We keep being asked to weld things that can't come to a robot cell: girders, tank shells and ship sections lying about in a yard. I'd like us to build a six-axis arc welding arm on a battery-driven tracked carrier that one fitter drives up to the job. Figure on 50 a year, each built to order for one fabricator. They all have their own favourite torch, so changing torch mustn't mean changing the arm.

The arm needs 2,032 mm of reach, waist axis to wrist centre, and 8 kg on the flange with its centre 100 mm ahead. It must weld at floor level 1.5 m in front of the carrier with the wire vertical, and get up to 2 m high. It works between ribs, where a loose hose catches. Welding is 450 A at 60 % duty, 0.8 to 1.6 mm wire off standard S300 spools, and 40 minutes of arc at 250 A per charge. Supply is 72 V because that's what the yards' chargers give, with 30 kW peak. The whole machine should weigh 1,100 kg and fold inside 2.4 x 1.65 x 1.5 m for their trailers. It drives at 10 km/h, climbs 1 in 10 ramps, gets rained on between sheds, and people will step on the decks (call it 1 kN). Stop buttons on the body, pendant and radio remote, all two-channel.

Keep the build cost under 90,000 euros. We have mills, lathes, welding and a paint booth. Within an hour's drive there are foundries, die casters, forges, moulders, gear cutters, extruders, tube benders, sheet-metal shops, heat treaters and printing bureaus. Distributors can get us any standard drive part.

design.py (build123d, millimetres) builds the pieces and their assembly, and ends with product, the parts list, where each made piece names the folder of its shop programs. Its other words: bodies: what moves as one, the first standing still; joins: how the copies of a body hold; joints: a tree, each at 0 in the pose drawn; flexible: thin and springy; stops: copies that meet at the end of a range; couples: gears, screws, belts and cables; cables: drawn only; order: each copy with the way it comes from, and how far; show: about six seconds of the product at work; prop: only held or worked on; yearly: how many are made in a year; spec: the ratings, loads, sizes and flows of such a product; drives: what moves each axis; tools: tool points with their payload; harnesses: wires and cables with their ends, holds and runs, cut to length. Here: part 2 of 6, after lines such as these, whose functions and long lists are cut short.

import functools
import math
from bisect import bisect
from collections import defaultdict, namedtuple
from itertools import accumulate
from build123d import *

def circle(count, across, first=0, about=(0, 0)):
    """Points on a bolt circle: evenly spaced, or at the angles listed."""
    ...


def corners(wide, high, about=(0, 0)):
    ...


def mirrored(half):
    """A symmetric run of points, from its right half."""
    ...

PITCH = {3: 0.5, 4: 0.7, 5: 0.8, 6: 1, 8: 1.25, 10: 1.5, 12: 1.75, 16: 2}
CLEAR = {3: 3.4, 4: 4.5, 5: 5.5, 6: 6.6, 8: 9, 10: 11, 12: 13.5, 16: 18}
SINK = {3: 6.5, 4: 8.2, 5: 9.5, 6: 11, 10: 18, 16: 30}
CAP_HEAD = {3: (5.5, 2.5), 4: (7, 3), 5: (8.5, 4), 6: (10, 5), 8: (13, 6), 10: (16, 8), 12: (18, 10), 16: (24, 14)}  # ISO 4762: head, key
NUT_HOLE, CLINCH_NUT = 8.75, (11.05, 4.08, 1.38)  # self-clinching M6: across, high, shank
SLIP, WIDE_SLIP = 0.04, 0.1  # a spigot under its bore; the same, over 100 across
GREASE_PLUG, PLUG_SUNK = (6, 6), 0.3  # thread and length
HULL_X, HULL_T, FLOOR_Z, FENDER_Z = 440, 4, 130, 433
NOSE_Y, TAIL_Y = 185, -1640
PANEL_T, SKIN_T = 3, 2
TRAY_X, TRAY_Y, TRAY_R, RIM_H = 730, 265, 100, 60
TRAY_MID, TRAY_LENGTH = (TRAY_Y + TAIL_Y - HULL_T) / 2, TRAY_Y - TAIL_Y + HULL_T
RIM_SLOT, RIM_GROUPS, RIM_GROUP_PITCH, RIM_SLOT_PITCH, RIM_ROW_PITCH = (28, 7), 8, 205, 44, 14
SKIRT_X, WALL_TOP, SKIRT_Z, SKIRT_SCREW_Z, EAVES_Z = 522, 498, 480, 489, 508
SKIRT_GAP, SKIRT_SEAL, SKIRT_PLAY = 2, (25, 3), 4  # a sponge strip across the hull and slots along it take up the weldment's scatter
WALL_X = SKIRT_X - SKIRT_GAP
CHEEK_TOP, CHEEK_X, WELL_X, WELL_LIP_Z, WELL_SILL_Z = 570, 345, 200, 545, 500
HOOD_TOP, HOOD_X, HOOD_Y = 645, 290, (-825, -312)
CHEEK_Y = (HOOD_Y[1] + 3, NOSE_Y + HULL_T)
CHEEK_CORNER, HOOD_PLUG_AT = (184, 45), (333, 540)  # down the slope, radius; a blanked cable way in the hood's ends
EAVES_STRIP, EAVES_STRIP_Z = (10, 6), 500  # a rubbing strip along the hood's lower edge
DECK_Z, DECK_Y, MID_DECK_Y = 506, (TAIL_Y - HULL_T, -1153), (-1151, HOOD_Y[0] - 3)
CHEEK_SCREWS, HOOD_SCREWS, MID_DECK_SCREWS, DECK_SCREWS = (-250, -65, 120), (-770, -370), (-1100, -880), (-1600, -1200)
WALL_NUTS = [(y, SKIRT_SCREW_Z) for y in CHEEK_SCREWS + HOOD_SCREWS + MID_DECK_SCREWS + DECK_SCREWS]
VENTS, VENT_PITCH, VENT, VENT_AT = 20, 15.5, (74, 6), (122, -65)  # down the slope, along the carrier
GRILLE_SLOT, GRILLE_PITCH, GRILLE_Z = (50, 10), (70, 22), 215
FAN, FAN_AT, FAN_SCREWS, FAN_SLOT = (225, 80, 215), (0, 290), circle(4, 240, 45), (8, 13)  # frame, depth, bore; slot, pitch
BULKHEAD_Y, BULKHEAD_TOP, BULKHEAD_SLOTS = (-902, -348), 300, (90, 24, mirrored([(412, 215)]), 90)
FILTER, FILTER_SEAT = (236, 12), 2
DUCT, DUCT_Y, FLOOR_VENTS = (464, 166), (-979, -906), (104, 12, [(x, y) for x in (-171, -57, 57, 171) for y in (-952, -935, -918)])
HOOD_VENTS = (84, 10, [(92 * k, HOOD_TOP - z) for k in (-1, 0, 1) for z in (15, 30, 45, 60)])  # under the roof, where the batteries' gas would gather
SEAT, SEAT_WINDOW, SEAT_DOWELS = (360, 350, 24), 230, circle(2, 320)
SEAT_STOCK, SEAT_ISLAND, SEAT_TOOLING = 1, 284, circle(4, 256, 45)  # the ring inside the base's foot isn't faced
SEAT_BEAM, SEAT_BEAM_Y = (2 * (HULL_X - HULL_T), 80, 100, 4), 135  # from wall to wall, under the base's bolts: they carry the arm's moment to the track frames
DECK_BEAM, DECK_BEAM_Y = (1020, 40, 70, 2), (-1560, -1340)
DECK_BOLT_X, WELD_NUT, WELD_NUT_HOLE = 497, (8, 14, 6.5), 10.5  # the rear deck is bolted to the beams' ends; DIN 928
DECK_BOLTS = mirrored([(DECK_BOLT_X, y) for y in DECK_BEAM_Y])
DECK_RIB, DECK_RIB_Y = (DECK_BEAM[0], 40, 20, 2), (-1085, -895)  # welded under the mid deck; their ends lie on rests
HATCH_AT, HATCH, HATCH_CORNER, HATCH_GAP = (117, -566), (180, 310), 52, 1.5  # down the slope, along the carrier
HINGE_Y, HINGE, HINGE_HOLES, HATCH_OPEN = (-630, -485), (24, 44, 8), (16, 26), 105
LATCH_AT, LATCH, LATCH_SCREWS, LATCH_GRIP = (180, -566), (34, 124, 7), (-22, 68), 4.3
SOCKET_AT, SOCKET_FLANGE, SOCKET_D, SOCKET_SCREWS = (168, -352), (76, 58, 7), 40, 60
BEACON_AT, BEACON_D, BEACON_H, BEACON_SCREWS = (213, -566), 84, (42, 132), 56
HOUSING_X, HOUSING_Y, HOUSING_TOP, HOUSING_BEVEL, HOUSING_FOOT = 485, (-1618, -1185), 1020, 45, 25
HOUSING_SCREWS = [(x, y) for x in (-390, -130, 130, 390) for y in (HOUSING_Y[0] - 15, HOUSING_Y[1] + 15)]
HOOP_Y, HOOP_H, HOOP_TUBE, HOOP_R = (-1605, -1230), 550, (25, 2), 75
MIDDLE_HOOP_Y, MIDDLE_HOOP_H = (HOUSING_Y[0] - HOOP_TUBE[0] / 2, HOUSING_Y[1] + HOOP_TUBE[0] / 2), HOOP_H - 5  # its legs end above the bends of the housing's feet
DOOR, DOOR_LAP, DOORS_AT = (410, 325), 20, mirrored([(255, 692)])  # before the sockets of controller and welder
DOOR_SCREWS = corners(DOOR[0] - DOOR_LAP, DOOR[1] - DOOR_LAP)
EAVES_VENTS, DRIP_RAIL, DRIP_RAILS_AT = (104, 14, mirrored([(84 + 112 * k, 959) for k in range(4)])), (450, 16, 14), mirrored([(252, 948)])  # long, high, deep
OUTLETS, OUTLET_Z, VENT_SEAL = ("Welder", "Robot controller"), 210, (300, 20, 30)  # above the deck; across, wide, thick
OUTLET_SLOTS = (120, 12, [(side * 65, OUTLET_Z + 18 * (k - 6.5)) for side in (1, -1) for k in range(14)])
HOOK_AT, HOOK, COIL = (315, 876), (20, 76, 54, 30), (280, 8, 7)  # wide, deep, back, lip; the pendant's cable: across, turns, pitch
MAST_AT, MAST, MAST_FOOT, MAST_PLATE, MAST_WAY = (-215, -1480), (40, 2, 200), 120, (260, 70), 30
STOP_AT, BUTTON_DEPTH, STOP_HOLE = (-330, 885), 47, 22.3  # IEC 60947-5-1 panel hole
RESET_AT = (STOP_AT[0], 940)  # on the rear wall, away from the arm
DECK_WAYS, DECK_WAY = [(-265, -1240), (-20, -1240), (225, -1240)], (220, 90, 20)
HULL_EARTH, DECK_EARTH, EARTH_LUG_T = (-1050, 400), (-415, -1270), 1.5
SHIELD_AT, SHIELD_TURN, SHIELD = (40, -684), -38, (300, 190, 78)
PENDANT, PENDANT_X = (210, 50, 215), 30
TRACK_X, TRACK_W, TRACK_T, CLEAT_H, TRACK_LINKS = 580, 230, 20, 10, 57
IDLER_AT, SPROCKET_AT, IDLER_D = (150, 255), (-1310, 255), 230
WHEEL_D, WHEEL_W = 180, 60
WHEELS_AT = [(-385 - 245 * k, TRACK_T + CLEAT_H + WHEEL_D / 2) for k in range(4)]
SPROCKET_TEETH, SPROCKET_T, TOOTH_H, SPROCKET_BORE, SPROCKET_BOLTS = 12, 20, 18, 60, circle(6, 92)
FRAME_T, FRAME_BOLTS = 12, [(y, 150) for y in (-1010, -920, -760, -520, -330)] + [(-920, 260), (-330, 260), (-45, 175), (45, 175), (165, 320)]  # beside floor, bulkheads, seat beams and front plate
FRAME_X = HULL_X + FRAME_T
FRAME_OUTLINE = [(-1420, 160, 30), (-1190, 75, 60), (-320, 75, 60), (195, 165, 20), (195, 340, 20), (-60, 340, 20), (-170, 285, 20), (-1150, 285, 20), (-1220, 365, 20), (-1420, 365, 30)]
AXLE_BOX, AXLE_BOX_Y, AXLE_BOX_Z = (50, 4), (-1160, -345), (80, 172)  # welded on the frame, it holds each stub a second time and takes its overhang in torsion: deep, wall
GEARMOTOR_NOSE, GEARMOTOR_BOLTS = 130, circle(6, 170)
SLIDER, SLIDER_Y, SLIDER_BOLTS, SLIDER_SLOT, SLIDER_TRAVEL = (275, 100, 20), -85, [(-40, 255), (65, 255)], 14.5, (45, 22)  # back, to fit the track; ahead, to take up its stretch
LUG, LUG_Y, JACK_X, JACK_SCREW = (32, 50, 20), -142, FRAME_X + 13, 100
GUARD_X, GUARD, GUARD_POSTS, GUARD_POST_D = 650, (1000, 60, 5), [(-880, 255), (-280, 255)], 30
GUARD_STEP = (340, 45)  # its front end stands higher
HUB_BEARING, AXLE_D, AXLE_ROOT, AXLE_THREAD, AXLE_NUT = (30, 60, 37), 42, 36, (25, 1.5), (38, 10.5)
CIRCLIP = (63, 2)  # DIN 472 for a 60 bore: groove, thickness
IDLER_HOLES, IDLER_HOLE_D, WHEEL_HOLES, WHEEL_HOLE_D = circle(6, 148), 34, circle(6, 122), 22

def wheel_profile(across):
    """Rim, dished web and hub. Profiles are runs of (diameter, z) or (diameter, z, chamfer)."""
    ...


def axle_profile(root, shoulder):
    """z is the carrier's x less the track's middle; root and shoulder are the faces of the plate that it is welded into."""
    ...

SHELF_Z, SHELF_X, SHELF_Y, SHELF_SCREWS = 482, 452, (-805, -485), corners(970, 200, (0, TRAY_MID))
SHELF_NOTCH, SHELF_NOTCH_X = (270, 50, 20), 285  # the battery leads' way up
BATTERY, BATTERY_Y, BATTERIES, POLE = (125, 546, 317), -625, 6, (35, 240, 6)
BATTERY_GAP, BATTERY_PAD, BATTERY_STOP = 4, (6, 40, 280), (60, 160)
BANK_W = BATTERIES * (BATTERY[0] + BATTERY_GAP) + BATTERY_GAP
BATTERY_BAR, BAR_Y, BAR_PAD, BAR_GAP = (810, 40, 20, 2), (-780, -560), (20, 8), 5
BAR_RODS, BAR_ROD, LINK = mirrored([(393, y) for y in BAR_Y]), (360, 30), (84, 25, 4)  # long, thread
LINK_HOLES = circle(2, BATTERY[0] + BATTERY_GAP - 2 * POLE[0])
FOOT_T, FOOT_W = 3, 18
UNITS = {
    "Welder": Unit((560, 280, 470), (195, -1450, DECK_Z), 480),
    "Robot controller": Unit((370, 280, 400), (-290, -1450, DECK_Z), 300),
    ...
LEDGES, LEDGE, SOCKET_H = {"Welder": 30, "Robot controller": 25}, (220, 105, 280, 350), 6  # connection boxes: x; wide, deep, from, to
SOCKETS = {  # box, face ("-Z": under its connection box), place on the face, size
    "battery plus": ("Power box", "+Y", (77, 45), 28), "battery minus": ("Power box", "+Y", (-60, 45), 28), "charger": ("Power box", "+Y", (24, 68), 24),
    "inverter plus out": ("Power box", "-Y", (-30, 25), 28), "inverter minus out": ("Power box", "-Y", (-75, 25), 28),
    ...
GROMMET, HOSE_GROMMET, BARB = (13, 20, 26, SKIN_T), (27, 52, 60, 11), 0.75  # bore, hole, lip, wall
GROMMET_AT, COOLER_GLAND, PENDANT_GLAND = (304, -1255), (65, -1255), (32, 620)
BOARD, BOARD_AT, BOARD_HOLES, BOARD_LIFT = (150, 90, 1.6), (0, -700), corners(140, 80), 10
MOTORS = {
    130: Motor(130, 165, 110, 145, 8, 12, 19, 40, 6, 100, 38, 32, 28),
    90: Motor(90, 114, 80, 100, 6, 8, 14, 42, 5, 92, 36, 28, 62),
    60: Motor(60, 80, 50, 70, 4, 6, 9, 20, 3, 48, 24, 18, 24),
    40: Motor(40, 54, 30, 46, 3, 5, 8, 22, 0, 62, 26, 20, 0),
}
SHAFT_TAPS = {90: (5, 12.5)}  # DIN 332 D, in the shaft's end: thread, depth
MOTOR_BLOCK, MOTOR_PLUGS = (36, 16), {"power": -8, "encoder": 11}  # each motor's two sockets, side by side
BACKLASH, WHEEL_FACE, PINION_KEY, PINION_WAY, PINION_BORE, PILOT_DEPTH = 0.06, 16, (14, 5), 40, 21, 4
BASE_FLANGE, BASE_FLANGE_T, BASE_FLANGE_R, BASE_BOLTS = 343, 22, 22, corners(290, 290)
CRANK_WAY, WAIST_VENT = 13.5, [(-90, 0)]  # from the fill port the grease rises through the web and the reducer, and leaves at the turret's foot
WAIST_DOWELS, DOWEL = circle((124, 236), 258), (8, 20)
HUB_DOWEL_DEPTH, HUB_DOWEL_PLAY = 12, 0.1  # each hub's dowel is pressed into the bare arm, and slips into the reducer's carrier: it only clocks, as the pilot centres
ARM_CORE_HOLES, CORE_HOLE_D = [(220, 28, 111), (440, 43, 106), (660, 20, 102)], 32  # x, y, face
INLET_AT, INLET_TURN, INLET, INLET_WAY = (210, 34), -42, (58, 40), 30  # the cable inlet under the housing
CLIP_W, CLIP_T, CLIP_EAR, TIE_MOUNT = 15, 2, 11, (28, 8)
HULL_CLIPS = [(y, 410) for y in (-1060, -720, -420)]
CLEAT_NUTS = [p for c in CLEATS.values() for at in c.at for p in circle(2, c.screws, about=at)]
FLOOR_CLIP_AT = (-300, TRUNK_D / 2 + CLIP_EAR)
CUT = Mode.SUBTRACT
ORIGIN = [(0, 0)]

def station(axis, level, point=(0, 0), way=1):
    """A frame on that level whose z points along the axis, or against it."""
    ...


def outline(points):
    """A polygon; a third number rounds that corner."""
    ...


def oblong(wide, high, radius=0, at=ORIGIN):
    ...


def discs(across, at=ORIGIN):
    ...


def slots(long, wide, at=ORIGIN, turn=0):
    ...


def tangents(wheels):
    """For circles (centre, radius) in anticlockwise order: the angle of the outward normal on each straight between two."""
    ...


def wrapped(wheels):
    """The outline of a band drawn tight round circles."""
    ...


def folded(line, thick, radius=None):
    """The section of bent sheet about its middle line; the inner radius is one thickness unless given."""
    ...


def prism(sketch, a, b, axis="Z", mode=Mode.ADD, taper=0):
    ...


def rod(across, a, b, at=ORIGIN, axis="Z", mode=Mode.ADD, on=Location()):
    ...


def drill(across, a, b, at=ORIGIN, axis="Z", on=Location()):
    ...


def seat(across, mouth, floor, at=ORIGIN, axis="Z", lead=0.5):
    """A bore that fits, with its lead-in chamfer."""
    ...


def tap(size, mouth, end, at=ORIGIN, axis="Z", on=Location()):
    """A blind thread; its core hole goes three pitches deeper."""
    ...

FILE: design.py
def grease_way(mouth, end, at, axis):
    """A drilled passage, tapped for its plug."""
    size, long = GREASE_PLUG
    drill(size, mouth - math.copysign(1, end - mouth), mouth + math.copysign(long + 2, end - mouth), at, axis)
    drill(size - PITCH[size], mouth, end, at, axis)


def counterbore(size, mouth, floor, end, at=ORIGIN, axis="Z"):
    drill(SINK[size], mouth, floor, at, axis)
    drill(CLEAR[size], floor, end, at, axis)


def chamfered(profile):
    """A profile as (radius, z) points, its chamfers drawn out."""
    points, out = [Vector(p[0] / 2, p[1]) for p in profile], []
    for k, (here, given) in enumerate(zip(points, profile)):
        ends = [here + (points[(k + step) % len(points)] - here).normalized() * given[2] for step in (-1, 1)] if len(given) > 2 else [here]
        out += [(p.X, p.Y) for p in ends]
    return out


def turned(profile, mode=Mode.ADD):
    revolve(Plane.XZ * outline(chamfered(profile)), Axis.Z, mode=mode)


def domed(across, a, b, radius, mode=Mode.ADD):
    """A cylinder along z, rounded at its end b."""
    revolve(Plane.XZ * outline([(0, a), (across / 2, a), (across / 2, b, radius), (0, b)]), Axis.Z, mode=mode)


def teeth(module, count, a, b):
    """Cuts involute teeth of 20 degrees into a blank; a tooth stands on +x."""
    pitch, pressure = module * count / 2, math.radians(20)
    base, root, over = pitch * math.cos(pressure), pitch - 1.25 * module, pitch + 1.25 * module
    involute = lambda r: math.tan(math.acos(min(base / r, 1))) - math.acos(min(base / r, 1))
    half_gap = lambda r: (math.pi * module / 2 + BACKLASH) / (2 * pitch) - involute(pitch) + involute(r)
    point = lambda r, side: (r * math.cos(half_gap(r)), side * r * math.sin(half_gap(r)))
    start = max(base, root)
    with BuildSketch(mode=Mode.PRIVATE) as gap:
        with BuildLine():
            for side in (1, -1):
                ThreePointArc(*[point(r, side) for r in (start, (start + over) / 2, over)])
                if start > root:
                    Line(point(root, side), point(start, side))
            for r in (root, over):
                Line(point(r, 1), point(r, -1))
        make_face()
    prism(Sketch([Rot(0, 0, 360 * (k + 0.5) / count) * gap.face() for k in range(count)]), a, b, mode=CUT)


def key_top(shaft, key):
    """From the axis to the floor of a hub's keyway, DIN 6885."""
    return shaft / 2 + {3: 1.4, 4: 1.8, 5: 2.3, 6: 2.8}[key]


def keyway(shaft, key, a, b):
    prism(oblong(key_top(shaft, key), key, at=[(key_top(shaft, key) / 2, 0)]), a, b, mode=CUT)


def feather(shaft, key, a, b):
    """The parallel key that a bought shaft comes with."""
    prism(oblong(key, key, at=[(key_top(shaft, key) - 0.2 - key / 2, 0)]), a, b)


def moved(points, by):
    return [(p[0] + by[0], p[1] + by[1]) for p in points]


def slope(top, inner):
    """The frame on a cover's right-hand slope: x runs down it, y ahead, z out of the sheet."""
    ridge, eaves = Vector(inner, 0, top - SKIN_T / 2), Vector(SKIRT_X + SKIN_T / 2, 0, EAVES_Z)
    return Pos(ridge) * Rot(0, math.degrees(math.atan2(ridge.Z - eaves.Z, eaves.X - ridge.X)), 0) * Pos(0, 0, SKIN_T / 2)


def pierce(sketch, frame):
    extrude(frame * sketch, 2 * SKIN_T, both=True, mode=CUT)


def feet(unit):
    """The screw holes of a bought box, about its middle."""
    span = unit.size[1] + FOOT_W
    return corners(unit.feet, span) if unit.feet else [(0, -span / 2), (0, span / 2)]


def unit_socket(name):
    """The frame at a socket's mouth, on its box."""
    unit, (sign, axis), at, _ = SOCKETS[name]
    (wide, deep, high), way = UNITS[unit].size, 1 if sign == "+" else -1
    face = {"X": way * wide / 2, "Y": way * deep / 2, "Z": high if way > 0 else LEDGE[2]}[axis]
    return station(axis, face + way * SOCKET_H, at, way)


def footprint(*names):
    return [p for name in names for p in moved(feet(UNITS[name]), UNITS[name].at)]


FLOOR_NUTS, SHELF_NUTS = [*BAR_RODS, FLOOR_CLIP_AT, *footprint("Inverter")], footprint("Power box", "Traction drive", "Converter")
DECK_NUTS, ROOF_NUTS = [*HOUSING_SCREWS, DECK_EARTH, *footprint("Welder", "Robot controller")], footprint("Torch cooler")
DOOR_NUTS = [p for at in DOORS_AT for p in moved(DOOR_SCREWS, at)]
HOOD_SLOPE, CHEEK_SLOPE = slope(HOOD_TOP, HOOD_X), slope(CHEEK_TOP, CHEEK_X)
HINGE_X = HATCH_AT[0] - (HATCH[0] + HATCH_GAP) / 2
INLET_FRAME = Pos(*INLET_AT) * Rot(0, 0, INLET_TURN) * station("X", 0)


# ---------------------------------------------------------------- hull, MAG welded
def make_hull_tub():
    x, z = HULL_X - HULL_T / 2, FLOOR_Z - HULL_T / 2
    with BuildPart() as tub:
        prism(folded(mirrored([(x, z), (x, FENDER_Z)]), HULL_T, 6), TAIL_Y, NOSE_Y, "Y")
        drill(CLEAR[12], -HULL_X, HULL_X, FRAME_BOLTS + SLIDER_BOLTS, "X")
        drill(GEARMOTOR_NOSE + 1, -HULL_X, HULL_X, [SPROCKET_AT], "X")
        drill(CLEAR[10], -HULL_X, HULL_X, moved(GEARMOTOR_BOLTS, SPROCKET_AT), "X")
        drill(NUT_HOLE, FLOOR_Z, FLOOR_Z - HULL_T, FLOOR_NUTS)
        prism(slots(*FLOOR_VENTS), FLOOR_Z - HULL_T, FLOOR_Z, mode=CUT)
        drill(NUT_HOLE, -HULL_X, HULL_T - HULL_X, HULL_CLIPS, "X")
        drill(NUT_HOLE, HULL_X, HULL_X - HULL_T, [HULL_EARTH], "X")
    return tub.part


def make_bulkhead():
    """It carries the road wheels' overhang across the hull, and stops the batteries."""
    x = HULL_X - HULL_T
    with BuildPart() as plate:
        prism(outline(mirrored([(x - 10, FLOOR_Z), (x, FLOOR_Z + 10), (x, BULKHEAD_TOP)])) - slots(*BULKHEAD_SLOTS), -HULL_T / 2, HULL_T / 2, "Y")
    return plate.part


HULL_END = [(HULL_X, FLOOR_Z - HULL_T, 10), (HULL_X, FENDER_Z), (WALL_X - HULL_T, FENDER_Z)]


def make_front_plate():
    under = CHEEK_TOP - SKIN_T - 0.5
    with BuildPart() as plate:
        prism(outline(mirrored([*HULL_END, (WALL_X - HULL_T, EAVES_Z), (CHEEK_X, under), (WELL_X + 6, under), (WELL_X + 6, WELL_SILL_Z, 20)])), 0, HULL_T, "Y")
        grille = [((k - (10 - row % 2) / 2) * GRILLE_PITCH[0], GRILLE_Z + (row - 2) * GRILLE_PITCH[1]) for row in range(5) for k in range(11 - row % 2)]
        prism(slots(*GRILLE_SLOT, grille), 0, HULL_T, "Y", CUT)
    return plate.part


def make_tail_plate():
    with BuildPart() as plate:
        prism(outline(mirrored([*HULL_END, (WALL_X - HULL_T, DECK_Z - PANEL_T)])), -HULL_T, 0, "Y")
        for up in (row * FAN_SLOT[1] for row in range(-7, 8)):  # the fan's inlet, too narrow for a finger
            long = round(math.sqrt(FAN[2] ** 2 / 4 - up ** 2)) - 5
            prism(slots(long, FAN_SLOT[0], moved(mirrored([(long / 2 + 4, up)]), FAN_AT)), -HULL_T, 0, "Y", CUT)
        drill(CLEAR[4], -HULL_T, 0, moved(FAN_SCREWS, FAN_AT), "Y")
    return plate.part


def make_fender():
    half = TRAY_LENGTH / 2
    with BuildPart() as fender:
        prism(outline([(HULL_X, -half), (TRAY_X, -half, TRAY_R + PANEL_T), (TRAY_X, half, TRAY_R + PANEL_T), (HULL_X, half)]), -PANEL_T, 0)
        drill(NUT_HOLE, -PANEL_T, 0, [(x, y - TRAY_MID) for x, y in SHELF_SCREWS + CLEAT_NUTS if x > 0])
    return fender.part


def rim_band(thick):
    """The tray's rim seen from above, or a band of that thickness along it."""
    x, y = TRAY_X - PANEL_T / 2, (TRAY_LENGTH - PANEL_T) / 2
    return folded([(SKIRT_X + 4, -y), (x, -y), (x, y), (SKIRT_X + 4, y)], thick, TRAY_R + (PANEL_T - thick) / 2)


def make_rim_trim():
    with BuildPart() as trim:
        prism(rim_band(PANEL_T + 4), RIM_H - 6, RIM_H + 2)
        prism(rim_band(PANEL_T - 0.4), RIM_H - 6, RIM_H, mode=CUT)
    return trim.part


def make_tray_rim():
    holes = [((group - (RIM_GROUPS - 1) / 2) * RIM_GROUP_PITCH + (k - (2 + abs(row)) / 2) * RIM_SLOT_PITCH, RIM_H / 2 + row * RIM_ROW_PITCH)
             for group in range(RIM_GROUPS) for row in (-1, 0, 1) for k in range(3 + abs(row))]
    with BuildPart() as rim:
        prism(rim_band(PANEL_T), 0, RIM_H)
        prism(slots(*RIM_SLOT, holes), TRAY_X - PANEL_T, TRAY_X, "X", CUT)
    return rim.part


def make_side_wall():
    with BuildPart() as wall:
        prism(oblong(TRAY_LENGTH, WALL_TOP - FENDER_Z, at=[(TRAY_MID, (WALL_TOP + FENDER_Z) / 2)]), -HULL_T / 2, HULL_T / 2, "X")
        drill(NUT_HOLE, -HULL_T, HULL_T, WALL_NUTS, "X")
    return wall.part


def make_skirt_seal():
    wide, thick = SKIRT_SEAL
    with BuildPart() as strip:
        prism(oblong(CHEEK_Y[1] - DECK_Y[0], wide, at=[((CHEEK_Y[1] + DECK_Y[0]) / 2, WALL_TOP - wide / 2)]), -thick / 2, thick / 2, "X")
        drill(CLEAR[8], -thick, thick, WALL_NUTS, "X")
    return strip.part


def box_tube(long, wide, high, wall):
    with BuildPart() as tube:
        prism(oblong(wide, high, 2 * wall), -long / 2, long / 2, "X")
        prism(oblong(wide - 2 * wall, high - 2 * wall, wall), -long / 2, long / 2, "X", CUT)
    return tube.part


def make_seat_beam():
    return box_tube(*SEAT_BEAM)


def drilled_tube(size, across, span):
    """A box tube with an upright hole near each end."""
    tube = box_tube(*size)
    with BuildPart() as beam:
        add(tube)
        drill(across, -size[2], size[2], circle(2, span))
    return beam.part


def make_deck_beam():
    return drilled_tube(DECK_BEAM, WELD_NUT_HOLE, 2 * DECK_BOLT_X)


def make_weld_nut():
    size, flats, high = WELD_NUT
    with BuildPart() as nut:
        prism(oblong(flats, flats, 1) - discs(size), -high, 0)
    return nut.part


def make_deck_rib():
    return box_tube(*DECK_RIB)


def make_deck_rest():
    x, top = WALL_X - HULL_T, DECK_Z - PANEL_T - DECK_RIB[2]
    with BuildPart() as rest:
        prism(outline([(HULL_X, FENDER_Z), (x - 6, FENDER_Z), (x, FENDER_Z + 6), (x, top), (HULL_X, top, 5)]), -HULL_T / 2, HULL_T / 2, "Y")
    return rest.part


def make_arm_seat(faced=True):
    with BuildPart() as plate:
        prism(oblong(*SEAT[:2], 15) - discs(SEAT_WINDOW), -SEAT[2], SEAT_STOCK)
        drill(16, SEAT_STOCK, -SEAT[2], BASE_BOLTS)
        drill(CLEAR[8], SEAT_STOCK, -SEAT[2], SEAT_TOOLING)
        if faced:
            prism(oblong(*SEAT[:2]) - discs(SEAT_ISLAND), 0, SEAT_STOCK, mode=CUT)
            drill(DOWEL[0], 0, -DOWEL[1] / 2, SEAT_DOWELS)
    return plate.part


# ---------------------------------------------------------------- running gear
def make_track_frame():
    with BuildPart() as frame:
        prism(outline(FRAME_OUTLINE), -FRAME_T / 2, FRAME_T / 2, "X")
        drill(AXLE_ROOT + 0.4, -FRAME_T, FRAME_T, WHEELS_AT, "X")
        drill(GEARMOTOR_NOSE + 1, -FRAME_T, FRAME_T, [SPROCKET_AT], "X")
        drill(CLEAR[10], -FRAME_T, FRAME_T, moved(GEARMOTOR_BOLTS, SPROCKET_AT), "X")
        drill(12, -FRAME_T, FRAME_T, FRAME_BOLTS + SLIDER_BOLTS, "X")
    return frame.part


def make_axle_box():
    """Both sides take the same channel; x = 0 on the frame's face, y = 0 midway between the wheels."""
    (deep, wall), (low, high), middle = AXLE_BOX, AXLE_BOX_Z, sum(AXLE_BOX_Y) / 2
    with BuildPart() as box:
        prism(folded([(0, low + wall / 2), (deep - wall / 2, low + wall / 2), (deep - wall / 2, high - wall / 2), (0, high - wall / 2)], wall, 6), *(y - middle for y in AXLE_BOX_Y), "Y")
        drill(AXLE_D + 0.4, 0, deep, moved(WHEELS_AT, (-middle, 0)), "X")
    return box.part


AXLE_RELIEF = (AXLE_THREAD[0] - 2.4, HUB_BEARING[2] / 2 - 1, HUB_BEARING[2] / 2 + 2)  # diameter, from, to


def axle(root, shoulder):
    with BuildPart() as stub:
        turned(axle_profile(root, shoulder))
        prism(discs(AXLE_THREAD[0] + 1) - discs(AXLE_RELIEF[0]), *AXLE_RELIEF[1:], mode=CUT)
    return stub.part


def make_wheel_axle():
    return axle(HULL_X, FRAME_X)


def make_idler_axle():
    return axle(FRAME_X, FRAME_X + SLIDER[2])


def make_idler_slider():
    (long, high, thick), (back, ahead) = SLIDER, SLIDER_TRAVEL
    with BuildPart() as slider:
        prism(oblong(long, high, 10, [(SLIDER_Y + long / 2, IDLER_AT[1])]), -thick / 2, thick / 2, "X")
        prism(slots(back + ahead + SLIDER_SLOT, SLIDER_SLOT, moved(SLIDER_BOLTS, ((back - ahead) / 2, 0))), -thick, thick, "X", CUT)
        drill(AXLE_ROOT + 0.4, -thick, thick, [IDLER_AT], "X")
    return slider.part


def make_tension_lug():
    with BuildPart() as lug:
        prism(outline([(0, -LUG[1] / 2), (LUG[0], -LUG[1] / 2, 10), (LUG[0], LUG[1] / 2, 10), (0, LUG[1] / 2)]), -LUG[2] / 2, LUG[2] / 2, "Y")
        drill(12, -LUG[2], LUG[2], [(JACK_X - FRAME_X, 0)], "Y")
    return lug.part


def make_guard_post():
    with BuildPart() as post:
        rod(GUARD_POST_D, FRAME_X - GUARD_X, 0)
        tap(8, 0, -18)
    return post.part


def make_track_guard():
    middle = ((GUARD_POSTS[0][0] + GUARD_POSTS[1][0]) / 2, GUARD_POSTS[0][1])
    (rear, low), _, (front, high), _ = corners(*GUARD[:2], middle)
    step, rise = GUARD_STEP
    with BuildPart() as guard:
        prism(outline([(rear, low, 12), (front, low, 12), (front, high + rise, 12), (front - step, high + rise, 12), (front - step, high, 6), (rear, high, 12)]), -GUARD[2] / 2, GUARD[2] / 2, "X")
        drill(CLEAR[8], -GUARD[2], GUARD[2], GUARD_POSTS, "X")
    return guard.part


CIRCLIP_GROOVE = (CIRCLIP[0], HUB_BEARING[2] / 2, HUB_BEARING[2] / 2 + CIRCLIP[1] + 0.15)


def make_road_wheel():
    with BuildPart() as wheel:
        turned(wheel_profile(WHEEL_D))
        drill(*CIRCLIP_GROOVE)
        drill(WHEEL_HOLE_D, -WHEEL_W, WHEEL_W, WHEEL_HOLES)
    return wheel.part


def make_idler():
    with BuildPart() as wheel:
        turned(wheel_profile(IDLER_D))
        drill(*CIRCLIP_GROOVE)
        drill(IDLER_HOLE_D, -WHEEL_W, WHEEL_W, IDLER_HOLES)
    return wheel.part


def make_sprocket():
    root = IDLER_D / 2
    tooth = outline([(root - 4, -16), (root + TOOTH_H, -7, 3), (root + TOOTH_H, 7, 3), (root - 4, 16)])
    with BuildPart() as sprocket:
        prism(discs(IDLER_D) + [Rot(0, 0, 360 * k / SPROCKET_TEETH) * tooth for k in range(SPROCKET_TEETH)], -SPROCKET_T / 2, SPROCKET_T / 2)
        seat(SPROCKET_BORE, -SPROCKET_T / 2, SPROCKET_T / 2)
        drill(CLEAR[10], -SPROCKET_T, SPROCKET_T, SPROCKET_BOLTS)
        drill(46, -SPROCKET_T, SPROCKET_T, circle(6, 160, 30))
    return sprocket.part


def track_wheels(out=0):
    return [(SPROCKET_AT, IDLER_D / 2 + out), (WHEELS_AT[-1], WHEEL_D / 2 + out), (WHEELS_AT[0], WHEEL_D / 2 + out), (IDLER_AT, IDLER_D / 2 + out)]


def track_links(phase=0):
    """A frame on the cord line at each pitch, x pointing outward; the first lies on top of the sprocket."""
    wheels = track_wheels(TRACK_T / 2)
    normals, legs = tangents(wheels), []
    for k, (centre, radius) in enumerate(wheels):
        turn, (following, its_radius) = (normals[k] - normals[k - 1]) % 360, wheels[(k + 1) % len(wheels)]
        legs.append((math.radians(turn) * radius, centre, radius, normals[k - 1], turn))
        legs.append((math.sqrt(math.dist(centre, following) ** 2 - (radius - its_radius) ** 2), centre, radius, normals[k], 0))
    run, frames = [0, *accumulate(leg[0] for leg in legs)], []
    for link in range(TRACK_LINKS):
        along = (link + phase) * run[-1] / TRACK_LINKS
        k = bisect(run, along) - 1
        long, centre, radius, normal, turn = legs[k]
        frames.append(Pos(*centre) * Rot(0, 0, normal + turn * (along - run[k]) / long) * Pos(radius, 0 if turn else along - run[k]))
    return frames


def make_track():
    half, skin = TRACK_W / 2, TRACK_T / 2
    cleat = outline([(skin - 3, -17), (skin + CLEAT_H, -11), (skin + CLEAT_H, 11), (skin - 3, 17)]).face()
    horn = outline([(3 - skin, -16), (-skin - 18, -7), (-skin - 18, 7), (3 - skin, 16)]).face()
    window = oblong(2 * (TRACK_T + CLEAT_H), 36).face()  # the sprocket's teeth bear on the forged cores that are moulded in between the windows
    with BuildPart() as track:
        prism(wrapped(track_wheels(TRACK_T)) - wrapped(track_wheels()), -half, half, "X")
        for side, phase in ((1, 0), (-1, 0.5)):  # staggered cleats outside, two rows of guide horns inside
            prism(Sketch([f * cleat for f in track_links(phase)]), side * 4, side * half, "X")
            prism(Sketch([f * horn for f in track_links(0.5)]), side * (WHEEL_W / 2 + 3), side * (WHEEL_W / 2 + 21), "X")
        prism(Sketch([f * window for f in track_links()]), -SPROCKET_T / 2 - 2, SPROCKET_T / 2 + 2, "X", CUT)
    return track.part


GEARMOTOR_FACE = TRACK_X - SPROCKET_T / 2 - HULL_X + HULL_T  # from the hull's inside to the sprocket


def make_gearmotor_case():
    with BuildPart() as case:
        turned([(0, 60), (80, 60), (80, 108), (GEARMOTOR_NOSE, 108, 5), (GEARMOTOR_NOSE, 0), (196, 0), (196, -18), (150, -18), (150, -80), (176, -80, 4), (176, -270, 4), (140, -270), (140, -335, 8), (0, -335)])
        drill(10, 0, -18, GEARMOTOR_BOLTS)
        prism(oblong(70, 80, 6, [(0, -215)]), 70, 112, "Y")  # terminal box
    return case.part


def make_gearmotor_hub():
    with BuildPart() as hub:
        turned([(0, GEARMOTOR_FACE + 12), (SPROCKET_BORE - SLIP, GEARMOTOR_FACE + 12, 1), (SPROCKET_BORE - SLIP, GEARMOTOR_FACE), (116, GEARMOTOR_FACE, 1), (116, 109), (79.9, 109), (79.9, 60), (0, 60)])
        drill(10, GEARMOTOR_FACE, GEARMOTOR_FACE - 20, SPROCKET_BOLTS)
    return hub.part


def make_circlip():
    with BuildPart() as clip:
        prism(discs(CIRCLIP[0]) - discs(53) - oblong(20, 10, at=[(30, 0)]), 0, CIRCLIP[1])
    return clip.part


def make_axle_nut():
    across, high = AXLE_NUT
    with BuildPart() as nut:
        turned([(AXLE_THREAD[0], high), (33, high, 1), (33, 7), (across, 7, 0.5), (across, 0), (AXLE_THREAD[0], 0)])
        with PolarLocations(across / 2, 4):
            Box(4, 5, 20, mode=CUT)
    return nut.part


# ---------------------------------------------------------------- covers
def skirt(top, inner):
    """The middle line of a cover, from its ridge down over the side wall."""
    return [(inner, top - SKIN_T / 2), (SKIRT_X + SKIN_T / 2, EAVES_Z), (SKIRT_X + SKIN_T / 2, SKIRT_Z)]


def skirt_holes(along):
    prism(slots(CLEAR[6] + SKIRT_PLAY, CLEAR[6], [(y, SKIRT_SCREW_Z) for y in along]), -TRAY_X, TRAY_X, "X", CUT)


def make_right_cheek():
    lip, (edge, radius) = WELL_X + SKIN_T / 2, CHEEK_CORNER
    with BuildPart() as cheek:
        prism(folded([(lip, WELL_LIP_Z), (lip, CHEEK_TOP - SKIN_T / 2), *skirt(CHEEK_TOP, CHEEK_X)], SKIN_T, 3), *CHEEK_Y, "Y")
        pierce(slots(*VENT, [(VENT_AT[0], VENT_AT[1] + (k - (VENTS - 1) / 2) * VENT_PITCH) for k in range(VENTS)]), CHEEK_SLOPE)
        corner = Pos(edge - radius, CHEEK_Y[1] - radius) * (oblong(2 * radius, 2 * radius, at=[(radius, radius)]) - discs(2 * radius))
        extrude(CHEEK_SLOPE * corner, radius, both=True, mode=CUT)
        skirt_holes(CHEEK_SCREWS)
    return cheek.part


def make_left_cheek():
    right = make_right_cheek()
    with BuildPart() as cheek:
        mirror(right, Plane.YZ)
    return cheek.part


def octagon(wide, high, corner, radius, about=(0, 0)):
    x, y = wide / 2, high / 2
    return outline([(about[0] + u, about[1] + v, radius) for u, v in mirrored([(x - corner, -y), (x, corner - y), (x, y - corner), (x - corner, y)])])


def hinge_holes(side):
    return [(HINGE_X + side * HINGE_HOLES[0], y + k * HINGE_HOLES[1] / 2) for y in HINGE_Y for k in (1, -1)]


LATCH_HOLES = [(LATCH_AT[0], LATCH_AT[1] - y) for y in LATCH_SCREWS]

def make_hood():
    with BuildPart() as hood:
        prism(folded(mirrored(skirt(HOOD_TOP, HOOD_X)), SKIN_T, 3), *HOOD_Y, "Y")
        pierce(octagon(HATCH[0] + 2 * HATCH_GAP, HATCH[1] + 2 * HATCH_GAP, HATCH_CORNER + 1, 10, HATCH_AT), HOOD_SLOPE)
        pierce(discs(SOCKET_D + 1, [SOCKET_AT]), HOOD_SLOPE)
        pierce(discs(CLEAR[4], hinge_holes(-1) + circle(2, SOCKET_SCREWS, about=SOCKET_AT)), HOOD_SLOPE)
        drill(24, HOOD_TOP, HOOD_TOP - SKIN_T, [BEACON_AT])
        drill(CLEAR[4], HOOD_TOP, HOOD_TOP - SKIN_T, circle(3, BEACON_SCREWS, about=BEACON_AT))
        skirt_holes(HOOD_SCREWS)
    return hood.part


def make_hood_end():
    ridge, eaves = ((HOOD_SLOPE * Pos(s, 0, -SKIN_T)).position for s in (0.27, 262))
    with BuildPart() as end:
        prism(outline(mirrored([(ridge.X, HOOD_TOP - SKIN_T, 4), (eaves.X, eaves.Z), (eaves.X, WALL_TOP + 2)])) - slots(*HOOD_VENTS) - discs(CORE_HOLE_D, [HOOD_PLUG_AT]), -SKIN_T / 2, SKIN_T / 2, "Y")
    return end.part


def make_eaves_strip():
    high, thick = EAVES_STRIP
    half = (HOOD_Y[1] - HOOD_Y[0]) / 2
    with BuildPart() as strip:
        prism(outline([(0, -high / 2), (thick, -high / 2, 4), (thick, high / 2, 4), (0, high / 2)]), -half, half, "Y")
    return strip.part


def make_hatch():
    with BuildPart() as hatch:
        prism(octagon(*HATCH, HATCH_CORNER, 9, HATCH_AT), -SKIN_T, 0)
        prism(slots(68, 22, [(LATCH_AT[0], LATCH_AT[1] - 23)], 90), -SKIN_T, 0, mode=CUT)
        drill(CLEAR[4], -SKIN_T, 0, hinge_holes(1) + LATCH_HOLES)
    return hatch.part


def make_hatch_stop():
    with BuildPart() as strip:
        prism(oblong(26, 160, 3), -SKIN_T, 0)
    return strip.part


def make_hinge_leaf():
    """The fixed leaf, with the outer knuckles and the stop that the other leaf opens against."""
    wide, long, thick = HINGE
    with BuildPart() as leaf:
        prism(oblong(wide - 7, long, 3, [(-(wide + 7) / 2, 0)]), 0, thick)
        for side in (1, -1):
            prism(discs(12, [(0, thick)]) + oblong(10, thick - 2, at=[(-5, thick / 2 + 1)]), side * 9, side * (long / 2 - 3), "Y")
        rod(5, -10, 10, [(0, thick)], "Y")
        prism(Pos(0, thick) * outline([*circle([HATCH_OPEN], 14), *circle([HATCH_OPEN], 22), (-13, 0), (-7.5, 0), (-6.5, 4.5)]), -8, 8, "Y")
        drill(4, 0, thick - 1, [(-HINGE_HOLES[0], k * HINGE_HOLES[1] / 2) for k in (1, -1)])
    return leaf.part


def make_hinge_flap():
    wide, long, thick = HINGE
    with BuildPart() as flap:
        prism(oblong(wide - 7, long, 3, [((wide + 7) / 2, 0)]), 0, thick)
        prism(discs(12, [(0, thick)]) + oblong(10, thick - 2, at=[(5, thick / 2 + 1)]), -8.9, 8.9, "Y")
        drill(5.05, -10, 10, [(0, thick)], "Y")
        drill(4, 0, thick - 1, [(HINGE_HOLES[0], k * HINGE_HOLES[1] / 2) for k in (1, -1)])
    return flap.part


def make_latch_body():
    with BuildPart() as latch:
        prism(oblong(*LATCH[:2], 12, [(0, -sum(LATCH_SCREWS) / 2)]), 0, LATCH[2])
        chamfer(latch.edges().group_by(Axis.Z)[-1], 2)
        rod(21, -LATCH_GRIP, 0)
        drill(10.1, -LATCH_GRIP, LATCH[2])
        drill(4, 0, LATCH[2] - 0.5, [(0, -y) for y in LATCH_SCREWS])
    return latch.part


def make_latch_handle():
    with BuildPart() as handle:
        prism(wrapped([((0, 0), 12), ((0, -70), 7)]), LATCH[2], LATCH[2] + 9)
        fillet(handle.edges().group_by(Axis.Z)[-1], 3)
        rod(10, -LATCH_GRIP, LATCH[2])
        prism(slots(48, 16, [(16, 0)]), -LATCH_GRIP - 3, -LATCH_GRIP)  # the tongue turns under the hatch stop
    return handle.part


def make_charging_socket():
    with BuildPart() as socket:
        prism(oblong(*SOCKET_FLANGE[:2], 7), 0, SOCKET_FLANGE[2])
        domed(52, 0, 24, 5)
        prism(oblong(14, 24, 2, [(-28, 0)]), 0, 18)  # the cap's hinge
        rod(SOCKET_D, -18, 0)
        drill(4, 0, SOCKET_FLANGE[2] - 0.5, circle(2, SOCKET_SCREWS))
    return socket.part


def make_beacon_base():
    with BuildPart() as base:
        turned([(0, BEACON_H[0]), (BEACON_D + 2, BEACON_H[0], 2), (BEACON_D - 4, 0), (20, 0), (20, -8), (0, -8)])
        drill(4, 0, 8, circle(3, BEACON_SCREWS))
    return base.part


def make_beacon_lens():
    with BuildPart() as lens:
        domed(BEACON_D - 4, *BEACON_H, 32)
        domed(BEACON_D - 9, BEACON_H[0], BEACON_H[1] - 2.5, 29.5, CUT)
    return lens.part


def make_hand_shield():
    long, wide, deep = SHIELD
    with BuildPart() as shield:
        for inset, mode in ((0, Mode.ADD), (2, CUT)):
            loft([Pos(0, 0, inset) * octagon(long - 90 - inset, wide - 70 - inset, 25, 8), Pos(0, 0, deep) * octagon(long - 2 * inset, wide - 2 * inset, 45, 14)], mode=mode)
    return shield.part


def make_pendant():
    wide, thick, high = PENDANT
    with BuildPart() as pendant:
        prism(oblong(wide, high, 22, [(0, high / 2)]), -thick / 2, thick / 2, "Y")
        fillet(pendant.edges().group_by(Axis.Y)[0], 8)
        prism(oblong(140, 80, 4, [(-15, high - 58)]), -thick / 2, 2 - thick / 2, "Y", CUT)  # screen
        rod(28, -thick / 2 - 16, -thick / 2, [(78, high - 40)], "Y")  # stop button
    return pendant.part


def make_pendant_holder():
    x, y = PENDANT[0] / 2 + 2, PENDANT[1] + 6
    with BuildPart() as holder:
        prism(folded(mirrored([(x, -y), (x, -SKIN_T / 2), (x + 25, -SKIN_T / 2)]), SKIN_T), 0, 70)
    return holder.part


def deck_plate(ends, screws):
    x = SKIRT_X + PANEL_T / 2
    prism(folded(mirrored([(x, DECK_Z - PANEL_T / 2), (x, SKIRT_Z)]), PANEL_T), *ends, "Y")
    skirt_holes(screws)


def make_rear_deck():
    with BuildPart() as deck:
        deck_plate(DECK_Y, DECK_SCREWS)
        prism(oblong(*DECK_WAY, DECK_WAYS), DECK_Z - PANEL_T, DECK_Z, mode=CUT)
        drill(NUT_HOLE, DECK_Z, DECK_Z - PANEL_T, DECK_NUTS)
        drill(CLEAR[8], DECK_Z, DECK_Z - PANEL_T, DECK_BOLTS)
    return deck.part


def make_mid_deck():
    """It comes off alone, over the inverter and the gearmotors' terminals."""
    with BuildPart() as deck:
        deck_plate(MID_DECK_Y, MID_DECK_SCREWS)
    return deck.part


def make_edge_strip():
    grown = lambda by: oblong(DECK_WAY[0] + 2 * by, DECK_WAY[1] + 2 * by, DECK_WAY[2] + by)
    with BuildPart() as strip:
        for by, low, high in ((5, 0, 2), (0, -PANEL_T, 0), (BARB, -PANEL_T - 2, -PANEL_T)):
            prism(grown(by) - grown(-2), low, high)
    return strip.part


def housing_line(inset, bottom):
    (rear, front), top, bevel = (HOUSING_Y[0] + inset, HOUSING_Y[1] - inset), HOUSING_TOP - inset, HOUSING_BEVEL - inset * (2 - math.sqrt(2))
    return [(rear, bottom), (rear, top - bevel), (rear + bevel, top), (front - bevel, top), (front, top - bevel), (front, bottom)]


def make_housing():
    z = DECK_Z + SKIN_T / 2
    with BuildPart() as housing:
        prism(folded([(HOUSING_Y[0] - HOUSING_FOOT, z), *housing_line(SKIN_T / 2, z), (HOUSING_Y[1] + HOUSING_FOOT, z)], SKIN_T, 3), -HOUSING_X, HOUSING_X, "X")
        drill(CLEAR[6], DECK_Z, DECK_Z + SKIN_T, HOUSING_SCREWS)
        drill(STOP_HOLE, HOUSING_Y[1], HOUSING_Y[1] - SKIN_T, [STOP_AT], "Y")
        drill(STOP_HOLE, HOUSING_Y[0], HOUSING_Y[0] + SKIN_T, [RESET_AT], "Y")
        drill(16.4, HOUSING_Y[1], HOUSING_Y[1] - SKIN_T, [PENDANT_GLAND], "Y")
        prism(oblong(DOOR[0] - 2 * DOOR_LAP, DOOR[1] - 2 * DOOR_LAP, 15, DOORS_AT), HOUSING_Y[1], HOUSING_Y[1] - SKIN_T, "Y", CUT)
        drill(NUT_HOLE, HOUSING_Y[1], HOUSING_Y[1] - SKIN_T, DOOR_NUTS, "Y")
        prism(slots(*EAVES_VENTS), HOUSING_Y[1], HOUSING_Y[1] - SKIN_T, "Y", CUT)
        for name in OUTLETS:
            prism(Pos(UNITS[name].at[0], DECK_Z) * slots(*OUTLET_SLOTS), HOUSING_Y[0], HOUSING_Y[0] + SKIN_T, "Y", CUT)
        for across, at in ((MAST_WAY, MAST_AT), (GROMMET[1], GROMMET_AT), (16.4, COOLER_GLAND)):
            drill(across, HOUSING_TOP, HOUSING_TOP - SKIN_T, [at])
        drill(NUT_HOLE, HOUSING_TOP, HOUSING_TOP - SKIN_T, ROOF_NUTS)
    return housing.part


def make_service_door():
    with BuildPart() as door:
        prism(oblong(*DOOR, 8), 0, SKIN_T)
        drill(CLEAR[6], 0, SKIN_T, DOOR_SCREWS)
    return door.part


def make_drip_rail():
    long, high, deep = DRIP_RAIL
    with BuildPart() as rail:
        prism(folded([(SKIN_T / 2, 0), (SKIN_T / 2, -high), (deep, -high)], SKIN_T), -long / 2, long / 2, "X")
    return rail.part


def make_vent_seal():
    across, wide, thick = VENT_SEAL
    with BuildPart() as collar:
        prism(oblong(across, across) - oblong(across - 2 * wide, across - 2 * wide), 0, thick)
    return collar.part


def make_cable_hook():
    wide, deep, back, lip = HOOK
    with BuildPart() as hook:
        prism(folded([(PANEL_T / 2, back), (PANEL_T / 2, 0), (deep, 0), (deep, lip)], PANEL_T), -wide / 2, wide / 2, "X")
    return hook.part


def housing_side():
    line = housing_line(SKIN_T, DECK_Z + 1)
    prism(outline([line[0], *((*p, 4) for p in line[1:-1]), line[-1]]), -SKIN_T / 2, SKIN_T / 2, "X")


def make_welder_panel():
    welder = UNITS["Welder"]
    with BuildPart() as panel:
        housing_side()
        prism(oblong(welder.size[1] - 10, welder.size[2] - 30, 15, [(welder.at[1], DECK_Z + welder.size[2] / 2 + 5)]), -SKIN_T, SKIN_T, "X", CUT)
    return panel.part


def make_vent_panel():
    with BuildPart() as panel:
        housing_side()
        prism(slots(130, 10, [(sum(HOUSING_Y) / 2 + side * 80, DECK_Z + 120 + 28 * k) for side in (1, -1) for k in range(11)]), -SKIN_T, SKIN_T, "X", CUT)
    return panel.part


def tube_hoop(ends, high):
    span = ends[1] - ends[0]
    with BuildPart() as hoop:
        with BuildLine(Plane.YZ) as path:
            FilletPolyline((0, 0), (0, high), (span, high), (span, 0), radius=HOOP_R)
        sweep(discs(HOOP_TUBE[0]) - discs(HOOP_TUBE[0] - 2 * HOOP_TUBE[1]), path.line)
    return hoop.part


def make_guard_hoop():
    return tube_hoop(HOOP_Y, HOOP_H)


def make_middle_hoop():
    return tube_hoop(MIDDLE_HOOP_Y, MIDDLE_HOOP_H)


def make_mast():
    with BuildPart() as mast:
        prism(discs(MAST[0]) - discs(MAST[0] - 2 * MAST[1]), 0, MAST[2])
    return mast.part


def make_mast_foot():
    with BuildPart() as foot:
        prism(oblong(MAST_FOOT, MAST_FOOT, 12) - discs(MAST_WAY), 0, HULL_T)
    return foot.part


def make_mast_plate():
    with BuildPart() as plate:
        prism(oblong(*MAST_PLATE, 8), -PANEL_T, 0)
        drill(MAST_WAY, -PANEL_T, 0)
        drill(NUT_HOLE, -PANEL_T, 0, feet(UNITS["Radio receiver"]))
    return plate.part


# ---------------------------------------------------------------- supply and control
def make_battery():
    with BuildPart() as battery:
        prism(oblong(*BATTERY[:2], 6), 0, BATTERY[2])
        rod(20, BATTERY[2], BATTERY[2] + POLE[2], mirrored([POLE[:2]]))
        drill(8, BATTERY[2] + POLE[2], BATTERY[2] - 12, mirrored([POLE[:2]]))
    return battery.part


def make_battery_link():
    """A copper braid between two pressed ferrules."""
    long, wide, thick = LINK
    with BuildPart() as link:
        prism(oblong(long, wide, 5), 0, thick)
        for level in (0, thick - 0.5):
            prism(oblong(long - 2 * wide, wide), level, level + 0.5, mode=CUT)
        prism(slots(CLEAR[8] + 3, CLEAR[8], LINK_HOLES), 0, thick, mode=CUT)
    return link.part


def make_battery_fuse():
    with BuildPart() as fuse:
        prism(oblong(*LINK[:2], 5) - slots(CLEAR[8] + 3, CLEAR[8], LINK_HOLES), 0, LINK[2])
        prism(oblong(34, LINK[1] - 3, 2), LINK[2], LINK[2] + 8)
    return fuse.part


def make_link_boot():
    with BuildPart() as boot:
        prism(oblong(LINK[0] + 4, LINK[1] + 4, 7), 2 - POLE[2], LINK[2] + 11)
        prism(oblong(LINK[0] - 0.4, LINK[1] - 0.4, 4.8), -POLE[2], LINK[2] + 9, mode=CUT)
    return boot.part


def make_pole_cap():
    """It grips the head of the pole's screw; the cable leaves to the rear."""
    with BuildPart() as cap:
        prism(oblong(44, 60, 10, [(0, -8)]), -POLE[2], 26)
        prism(oblong(40, 80, 8, [(0, -20)]), -POLE[2], 24, mode=CUT)
        prism(discs(17) - discs(CAP_HEAD[8][0] - 0.4), LINK[2] + 2, 24)
    return cap.part


def make_battery_stop():
    long, high = BATTERY_STOP
    with BuildPart() as stop:
        prism(outline(mirrored([(long / 2 - 8, 0), (long / 2, 8), (long / 2, high)])), -HULL_T / 2, HULL_T / 2, "X")
    return stop.part


def make_battery_pad():
    with BuildPart() as pad:
        prism(oblong(*BATTERY_PAD[:2]), 0, BATTERY_PAD[2])
    return pad.part


def make_battery_bar():
    return drilled_tube(BATTERY_BAR, CLEAR[6], 2 * BAR_RODS[-1][0])


def make_bar_pad():
    with BuildPart() as pad:
        prism(oblong(BANK_W - 2 * BATTERY_GAP, BAR_PAD[0]), -BAR_PAD[1], 0)
    return pad.part


def make_battery_rod():
    return make_dowel(6, BAR_ROD[0])


def make_shelf():
    foot = FENDER_Z + PANEL_T / 2
    with BuildPart() as shelf:
        prism(folded(mirrored([(SHELF_X, SHELF_Z - PANEL_T / 2), (SHELF_X, foot), (SHELF_X + 48, foot)]), PANEL_T), *SHELF_Y, "Y")
        prism(oblong(830, 100, 20, [(0, SHELF_Y[0])]), SHELF_Z - PANEL_T, SHELF_Z, mode=CUT)  # the cables' way to the rear
        drill(22, SHELF_Z, SHELF_Z - PANEL_T, [p for p in BAR_RODS if p[1] == BAR_Y[1]])  # over the front battery bar's nuts
        prism(oblong(SHELF_NOTCH[0], 2 * SHELF_NOTCH[1], SHELF_NOTCH[2], [(SHELF_NOTCH_X, SHELF_Y[1])]), SHELF_Z - PANEL_T, SHELF_Z, mode=CUT)
        drill(CLEAR[6], FENDER_Z, FENDER_Z + PANEL_T, SHELF_SCREWS)
        drill(3, SHELF_Z, SHELF_Z - PANEL_T, moved(BOARD_HOLES, BOARD_AT))
        drill(NUT_HOLE, SHELF_Z, SHELF_Z - PANEL_T, SHELF_NUTS)
    return shelf.part


def make_edge_trim():
    half = SHELF_NOTCH[0] / 2 - SHELF_NOTCH[2]
    with BuildPart() as trim:
        prism(oblong(10, PANEL_T + 4, 2, [(-3, 0)]) - oblong(20, PANEL_T - 0.4, at=[(-10, 0)]), -half, half, "X")
    return trim.part


def cabinet(name):
    """A bought box on its foot flange."""
    unit = UNITS[name]
    wide, deep, high = unit.size
    prism(oblong(wide, deep, 6), 0, high)
    prism(oblong(wide - 12, deep + 2 * FOOT_W), 0, FOOT_T)
    drill(CLEAR[6], 0, FOOT_T, feet(unit))
    if name in OUTLETS:
        prism(slots(*OUTLET_SLOTS), -deep / 2, 4 - deep / 2, "Y", CUT)
    if name in LEDGES:
        prism(oblong(*LEDGE[:2], at=[(LEDGES[name], (deep + LEDGE[1]) / 2)]), *LEDGE[2:])
    for socket, (box, *_, across) in SOCKETS.items():
        if box == name:
            rod(across, -SOCKET_H, 0, on=unit_socket(socket))
    return unit.size


def make_welder():
    with BuildPart() as welder:
        wide, deep, high = cabinet("Welder")
        prism(oblong(deep - 60, 100, 6, [(0, high - 90)]), wide / 2, wide / 2 - 3, "X", CUT)  # control panel
        rod(30, wide / 2 - 3, wide / 2 + 6, mirrored([(60, high - 100)]), "X")
        for across in (50, 78, 106, 134):  # fan grille
            prism(Pos(-30, 235) * (discs(across) - discs(across - 18) - oblong(across, 6) - oblong(6, across)), wide / 2, wide / 2 - 6, "X", CUT)
        prism(slots(110, 6, [(-50, 126 + 12 * k) for k in range(3)]), wide / 2, wide / 2 - 6, "X", CUT)  # louvres
        prism(oblong(76, 190, 4, [(84, 220)]), wide / 2, wide / 2 + 2, "X")  # terminal cover
    return welder.part


def make_robot_controller():
    with BuildPart() as controller:
        wide, deep, high = cabinet("Robot controller")
        prism(slots(deep - 80, 8, [(0, 120 + 28 * k) for k in range(8)]), -wide / 2, 4 - wide / 2, "X", CUT)
    return controller.part


def make_torch_cooler():
    with BuildPart() as cooler:
        wide, deep, high = cabinet("Torch cooler")
        prism(slots(wide - 140, 8, [(0, 50 + 18 * k) for k in range(5)]), -deep / 2, 4 - deep / 2, "Y", CUT)
        prism(oblong(180, 110, 4, [(-55, 78)]), deep / 2, deep / 2 + 2, "Y")  # side cover
        prism(oblong(wide + 6, deep + 6, 9), high - 28, high)  # lid
        fillet(cooler.edges().group_by(Axis.Z)[-1], 6)
        prism(discs(28, eyes := mirrored([(wide / 2 - 22, high + 12)])) - discs(18, eyes), -3, 3, "Y")  # lifting eyes
        rod(45, high, high + 14, [(wide / 2 - 80, -60)])  # filler cap
    return cooler.part


def make_inverter():
    with BuildPart() as inverter:
        wide, deep, high = cabinet("Inverter")
        for side in (1, -1):  # its own fans blow from rear to front
            prism(slots(wide - 120, 12, [(0, 40 + 22 * k) for k in range(6)]), side * deep / 2, side * (deep / 2 - 4), "Y", CUT)
    return inverter.part


DUCT_SCREWS = footprint("Inverter")[2:]


def make_air_duct():
    """A hood from the inverter's outlet to the bulkhead, over the floor's slots; the inverter's front screws hold it."""
    x, foot = DUCT[0] / 2, FOOT_T + SKIN_T / 2
    with BuildPart() as duct:
        prism(folded(mirrored([(x, DUCT[1]), (x, foot), (x + 32, foot)]), SKIN_T), *DUCT_Y, "Y")
        drill(CLEAR[6], FOOT_T, FOOT_T + SKIN_T, DUCT_SCREWS)
    return duct.part


def make_power_box():
    with BuildPart() as box:
        wide, deep, high = cabinet("Power box")
        rod(56, high, high + 8, [(wide / 4, 0)])  # the isolator's knob, under the hatch
        prism(slots(54, 14, [(wide / 4, 0)], 90), high + 8, high + 24)
    return box.part


def make_converter():
    with BuildPart() as converter:
        cabinet("Converter")
    return converter.part


def make_fan_frame():
    wide, deep, bore = FAN
    with BuildPart() as frame:
        prism(oblong(wide, wide, 12) - discs(bore), 0, deep)
        prism(discs(90) + oblong(wide - 4, 8) + oblong(8, wide - 4), 0, 8)
        rod(60, 8, deep - 12)
        prism(oblong(2, bore + 4, at=[(10 * k, 0) for k in range(-10, 11)]), deep - 2, deep)  # finger guard
        drill(4, 0, 8, FAN_SCREWS)
    return frame.part


def make_fan_filter():
    wide, thick = FILTER
    with BuildPart() as frame:
        prism(oblong(wide, wide, 12) - discs(FAN[2]), 0, thick)
        prism(oblong(FAN[2] + 4, 3, at=[(0, 10 * k) for k in range(-10, 11)]) + oblong(3, FAN[2] + 4), thick - 2, thick)  # the grille that keeps the mat in
        counterbore(4, thick, FILTER_SEAT, 0, FAN_SCREWS)
    return frame.part


def make_fan_impeller():
    _, deep, bore = FAN
    blade = Pos(0, deep / 2 + 4) * Rot(0, 0, 50) * oblong(52, 2)
    with BuildPart() as impeller:
        rod(90, 8.1, deep - 4)
        for turn in range(0, 360, 72):
            extrude(Rot(0, 0, turn) * Pos(35, 0, 0) * (Plane.YZ * blade), bore / 2 - 40)
        drill(60.1, 8, deep - 11.9)
    return impeller.part


def make_traction_drive():
    with BuildPart() as drive:
        wide, deep, high = cabinet("Traction drive")
        prism(oblong(12, deep, at=[(22 * k, 0) for k in range(-4, 5)]), high - 14, high, mode=CUT)  # cooling fins
    return drive.part


def make_radio_receiver():
    with BuildPart() as radio:
        wide, deep, high = cabinet("Radio receiver")
        rod(10, high, high + 48, circle(2, wide - 24))  # aerials
    return radio.part


def make_grommet(size):
    bore, hole, lip, wall = size
    with BuildPart() as grommet:
        turned([(bore, 3, 1), (lip, 3, 1.5), (lip, 0), (hole, 0), (hole, -wall), (hole + 2 * BARB, -wall), (hole - 1, -wall - 3), (bore, -wall - 3, 1)])
    return grommet.part


def make_tie_mount():
    """The bundle runs along y; the tie passes under the bridge."""
    wide, high = TIE_MOUNT
    with BuildPart() as mount:
        prism(oblong(wide, wide, 2), 0, 2)
        prism(oblong(10, 14), 2, high)
        prism(oblong(10, 9), 2.5, high - 2, mode=CUT)
    return mount.part


def make_stop_button():
    with BuildPart() as button:
        turned([(0, 39), (40, 39, 5), (40, 24), (20, 20), (20, 11), (29.5, 11, 1), (29.5, 0), (22, 0), (22, -14), (20, -14), (20, -BUTTON_DEPTH), (0, -BUTTON_DEPTH)])
    return button.part


def make_reset_button():
    with BuildPart() as button:
        turned([(0, 10), (23, 10), (23, 11), (29.5, 11, 1), (29.5, 0), (22, 0), (22, -14), (20, -14), (20, -BUTTON_DEPTH), (0, -BUTTON_DEPTH)])
    return button.part


def make_stop_button_nut():
    with BuildPart() as nut:
        prism(discs(29) - discs(22), -6, 0)
    return nut.part


def make_safety_board():
    with BuildPart() as board:
        prism(oblong(*BOARD[:2]), 0, BOARD[2])
        drill(3.2, 0, BOARD[2], BOARD_HOLES)
    return board.part


def standoff(size, long):
    """A hexagon pillar with a stud below and a thread above."""
    with BuildPart() as pillar:
        with BuildSketch():
            RegularPolygon(CAP_HEAD[size][0] / 2, 6, major_radius=False)
        extrude(amount=long)
        rod(size, -2 * size, 0)
        drill(size, long, long - 2.5 * size)
    return pillar.part


def make_board_pillar():
    return standoff(3, BOARD_LIFT)


# ---------------------------------------------------------------- bought drive parts
def motor_bolts(size):
    return circle(4, MOTORS[size].bolts, 45)


def shaft_tap(size):
    """The thread in a motor's shaft: its size, its mouth and its end."""
    (thread, deep), reach = SHAFT_TAPS[size], MOTORS[size].reach
    return thread, reach, reach - deep


def motor_socket(size):
    """The frame at the mouth of a motor's socket: on its side, or on the tail of the smallest."""
    m = MOTORS[size]
    return station("X", m.frame / 2 + 7, (0, -m.socket)) if m.socket else station("Z", -m.stator - m.brake - m.encoder - 7, way=-1)


def motor_section(size):
    m = MOTORS[size]
    return octagon(m.frame, m.frame, m.frame - (m.bolts / 2 - CAP_HEAD[m.screw][0] / 2 - 0.5) * math.sqrt(2), 0)


def socket_block(mouth, deep=8):
    extrude(mouth * oblong(*MOTOR_BLOCK, 1), -deep)


def make_motor_stator(size):
    m = MOTORS[size]
    with BuildPart() as stator:
        prism(oblong(m.frame, m.frame) & discs(m.corner), -m.flange, 0)
        prism(motor_section(size), -m.stator, -m.flange)
        turned([(0, 3), (m.pilot - SLIP, 3, 0.5), (m.pilot - SLIP, 0), (0, 0)])
        drill(CLEAR[m.screw], -m.flange, 0, motor_bolts(size))
        drill(m.shaft + 0.1, -m.stator, 3)
        drill(m.frame / 2 + 1, -m.stator, -m.flange - 4)
        if m.socket:
            socket_block(motor_socket(size))
    return stator.part


def make_motor_rotor(size):
    m = MOTORS[size]
    with BuildPart() as rotor:
        turned([(0, m.reach), (m.shaft, m.reach, 0.5), (m.shaft, -m.stator - m.brake - 5), (0, -m.stator - m.brake - 5)])
        rod(m.frame / 2, 0.2 - m.stator, -m.flange - 4.2)
        if m.key:
            feather(m.shaft, m.key, m.reach - 15, m.reach - 1)
        if size in SHAFT_TAPS:
            tap(*shaft_tap(size))
    return rotor.part


def make_motor_brake(size):
    m = MOTORS[size]
    with BuildPart() as brake:
        prism(motor_section(size) & discs(m.frame - 1), -m.stator - m.brake, -m.stator)
        drill(m.shaft + 0.1, -m.stator - m.brake, -m.stator)
    return brake.part


def make_motor_encoder(size):
    m = MOTORS[size]
    tail = -m.stator - m.brake
    with BuildPart() as encoder:
        domed(min(m.frame - 6, 70), tail, tail - m.encoder, 2.5)
        drill(m.shaft + 1, tail, tail - 6)
        if not m.socket:
            socket_block(motor_socket(size))
    return encoder.part


def make_reducer_case(r):
    with BuildPart() as case:
        turned([(r.output + 0.1, r.front), (r.pilot - 2, r.front, 1), (r.pilot - 2, r.thick), (r.flange, r.thick, 1), (r.flange, 0, 0.5), (r.pilot - WIDE_SLIP, 0), (r.pilot - WIDE_SLIP, -r.back, 1),
                (r.sleeve + 1, -r.back), (r.sleeve + 1, 1.5 - r.back), (r.output + 0.1, 1.5 - r.back)])
        drill(CLEAR[r.screw], 0, r.thick, r.bolts)
        if r.cranks:
            drill(2 * CRANK_WAY, -r.back, 2 - r.back, r.out_bolts)
    return case.part


def make_reducer_carrier(r):
    with BuildPart() as carrier:
        turned([(r.sleeve + 0.1, r.face), (r.output - SLIP, r.face, 1), (r.output - SLIP, 2 - r.back), (r.sleeve + 0.1, 2 - r.back)])
        drill(r.out_screw, r.face, r.face - 2 * r.out_screw, r.out_bolts)
        if r.dowels:
            drill(DOWEL[0] + HUB_DOWEL_PLAY, r.face, r.face - DOWEL[1] / 2, r.dowels)
        if r.cranks:
            drill(CRANK_WAY, r.face, -r.back, r.cranks)
    return carrier.part


def make_reducer_input(r, size, wall):
    """The input gear, keyed on the motor's shaft; wall: the motor's face and the reducer's."""
    m, motor_face = MOTORS[size], wall[0] - wall[1]
    with BuildPart() as gear:
        rod(r.sleeve, motor_face + 12, r.face - 6)
        seat(m.shaft, motor_face + 12, motor_face + m.reach)
        keyway(m.shaft, m.key, motor_face + 12, motor_face + m.reach)
    return gear.part
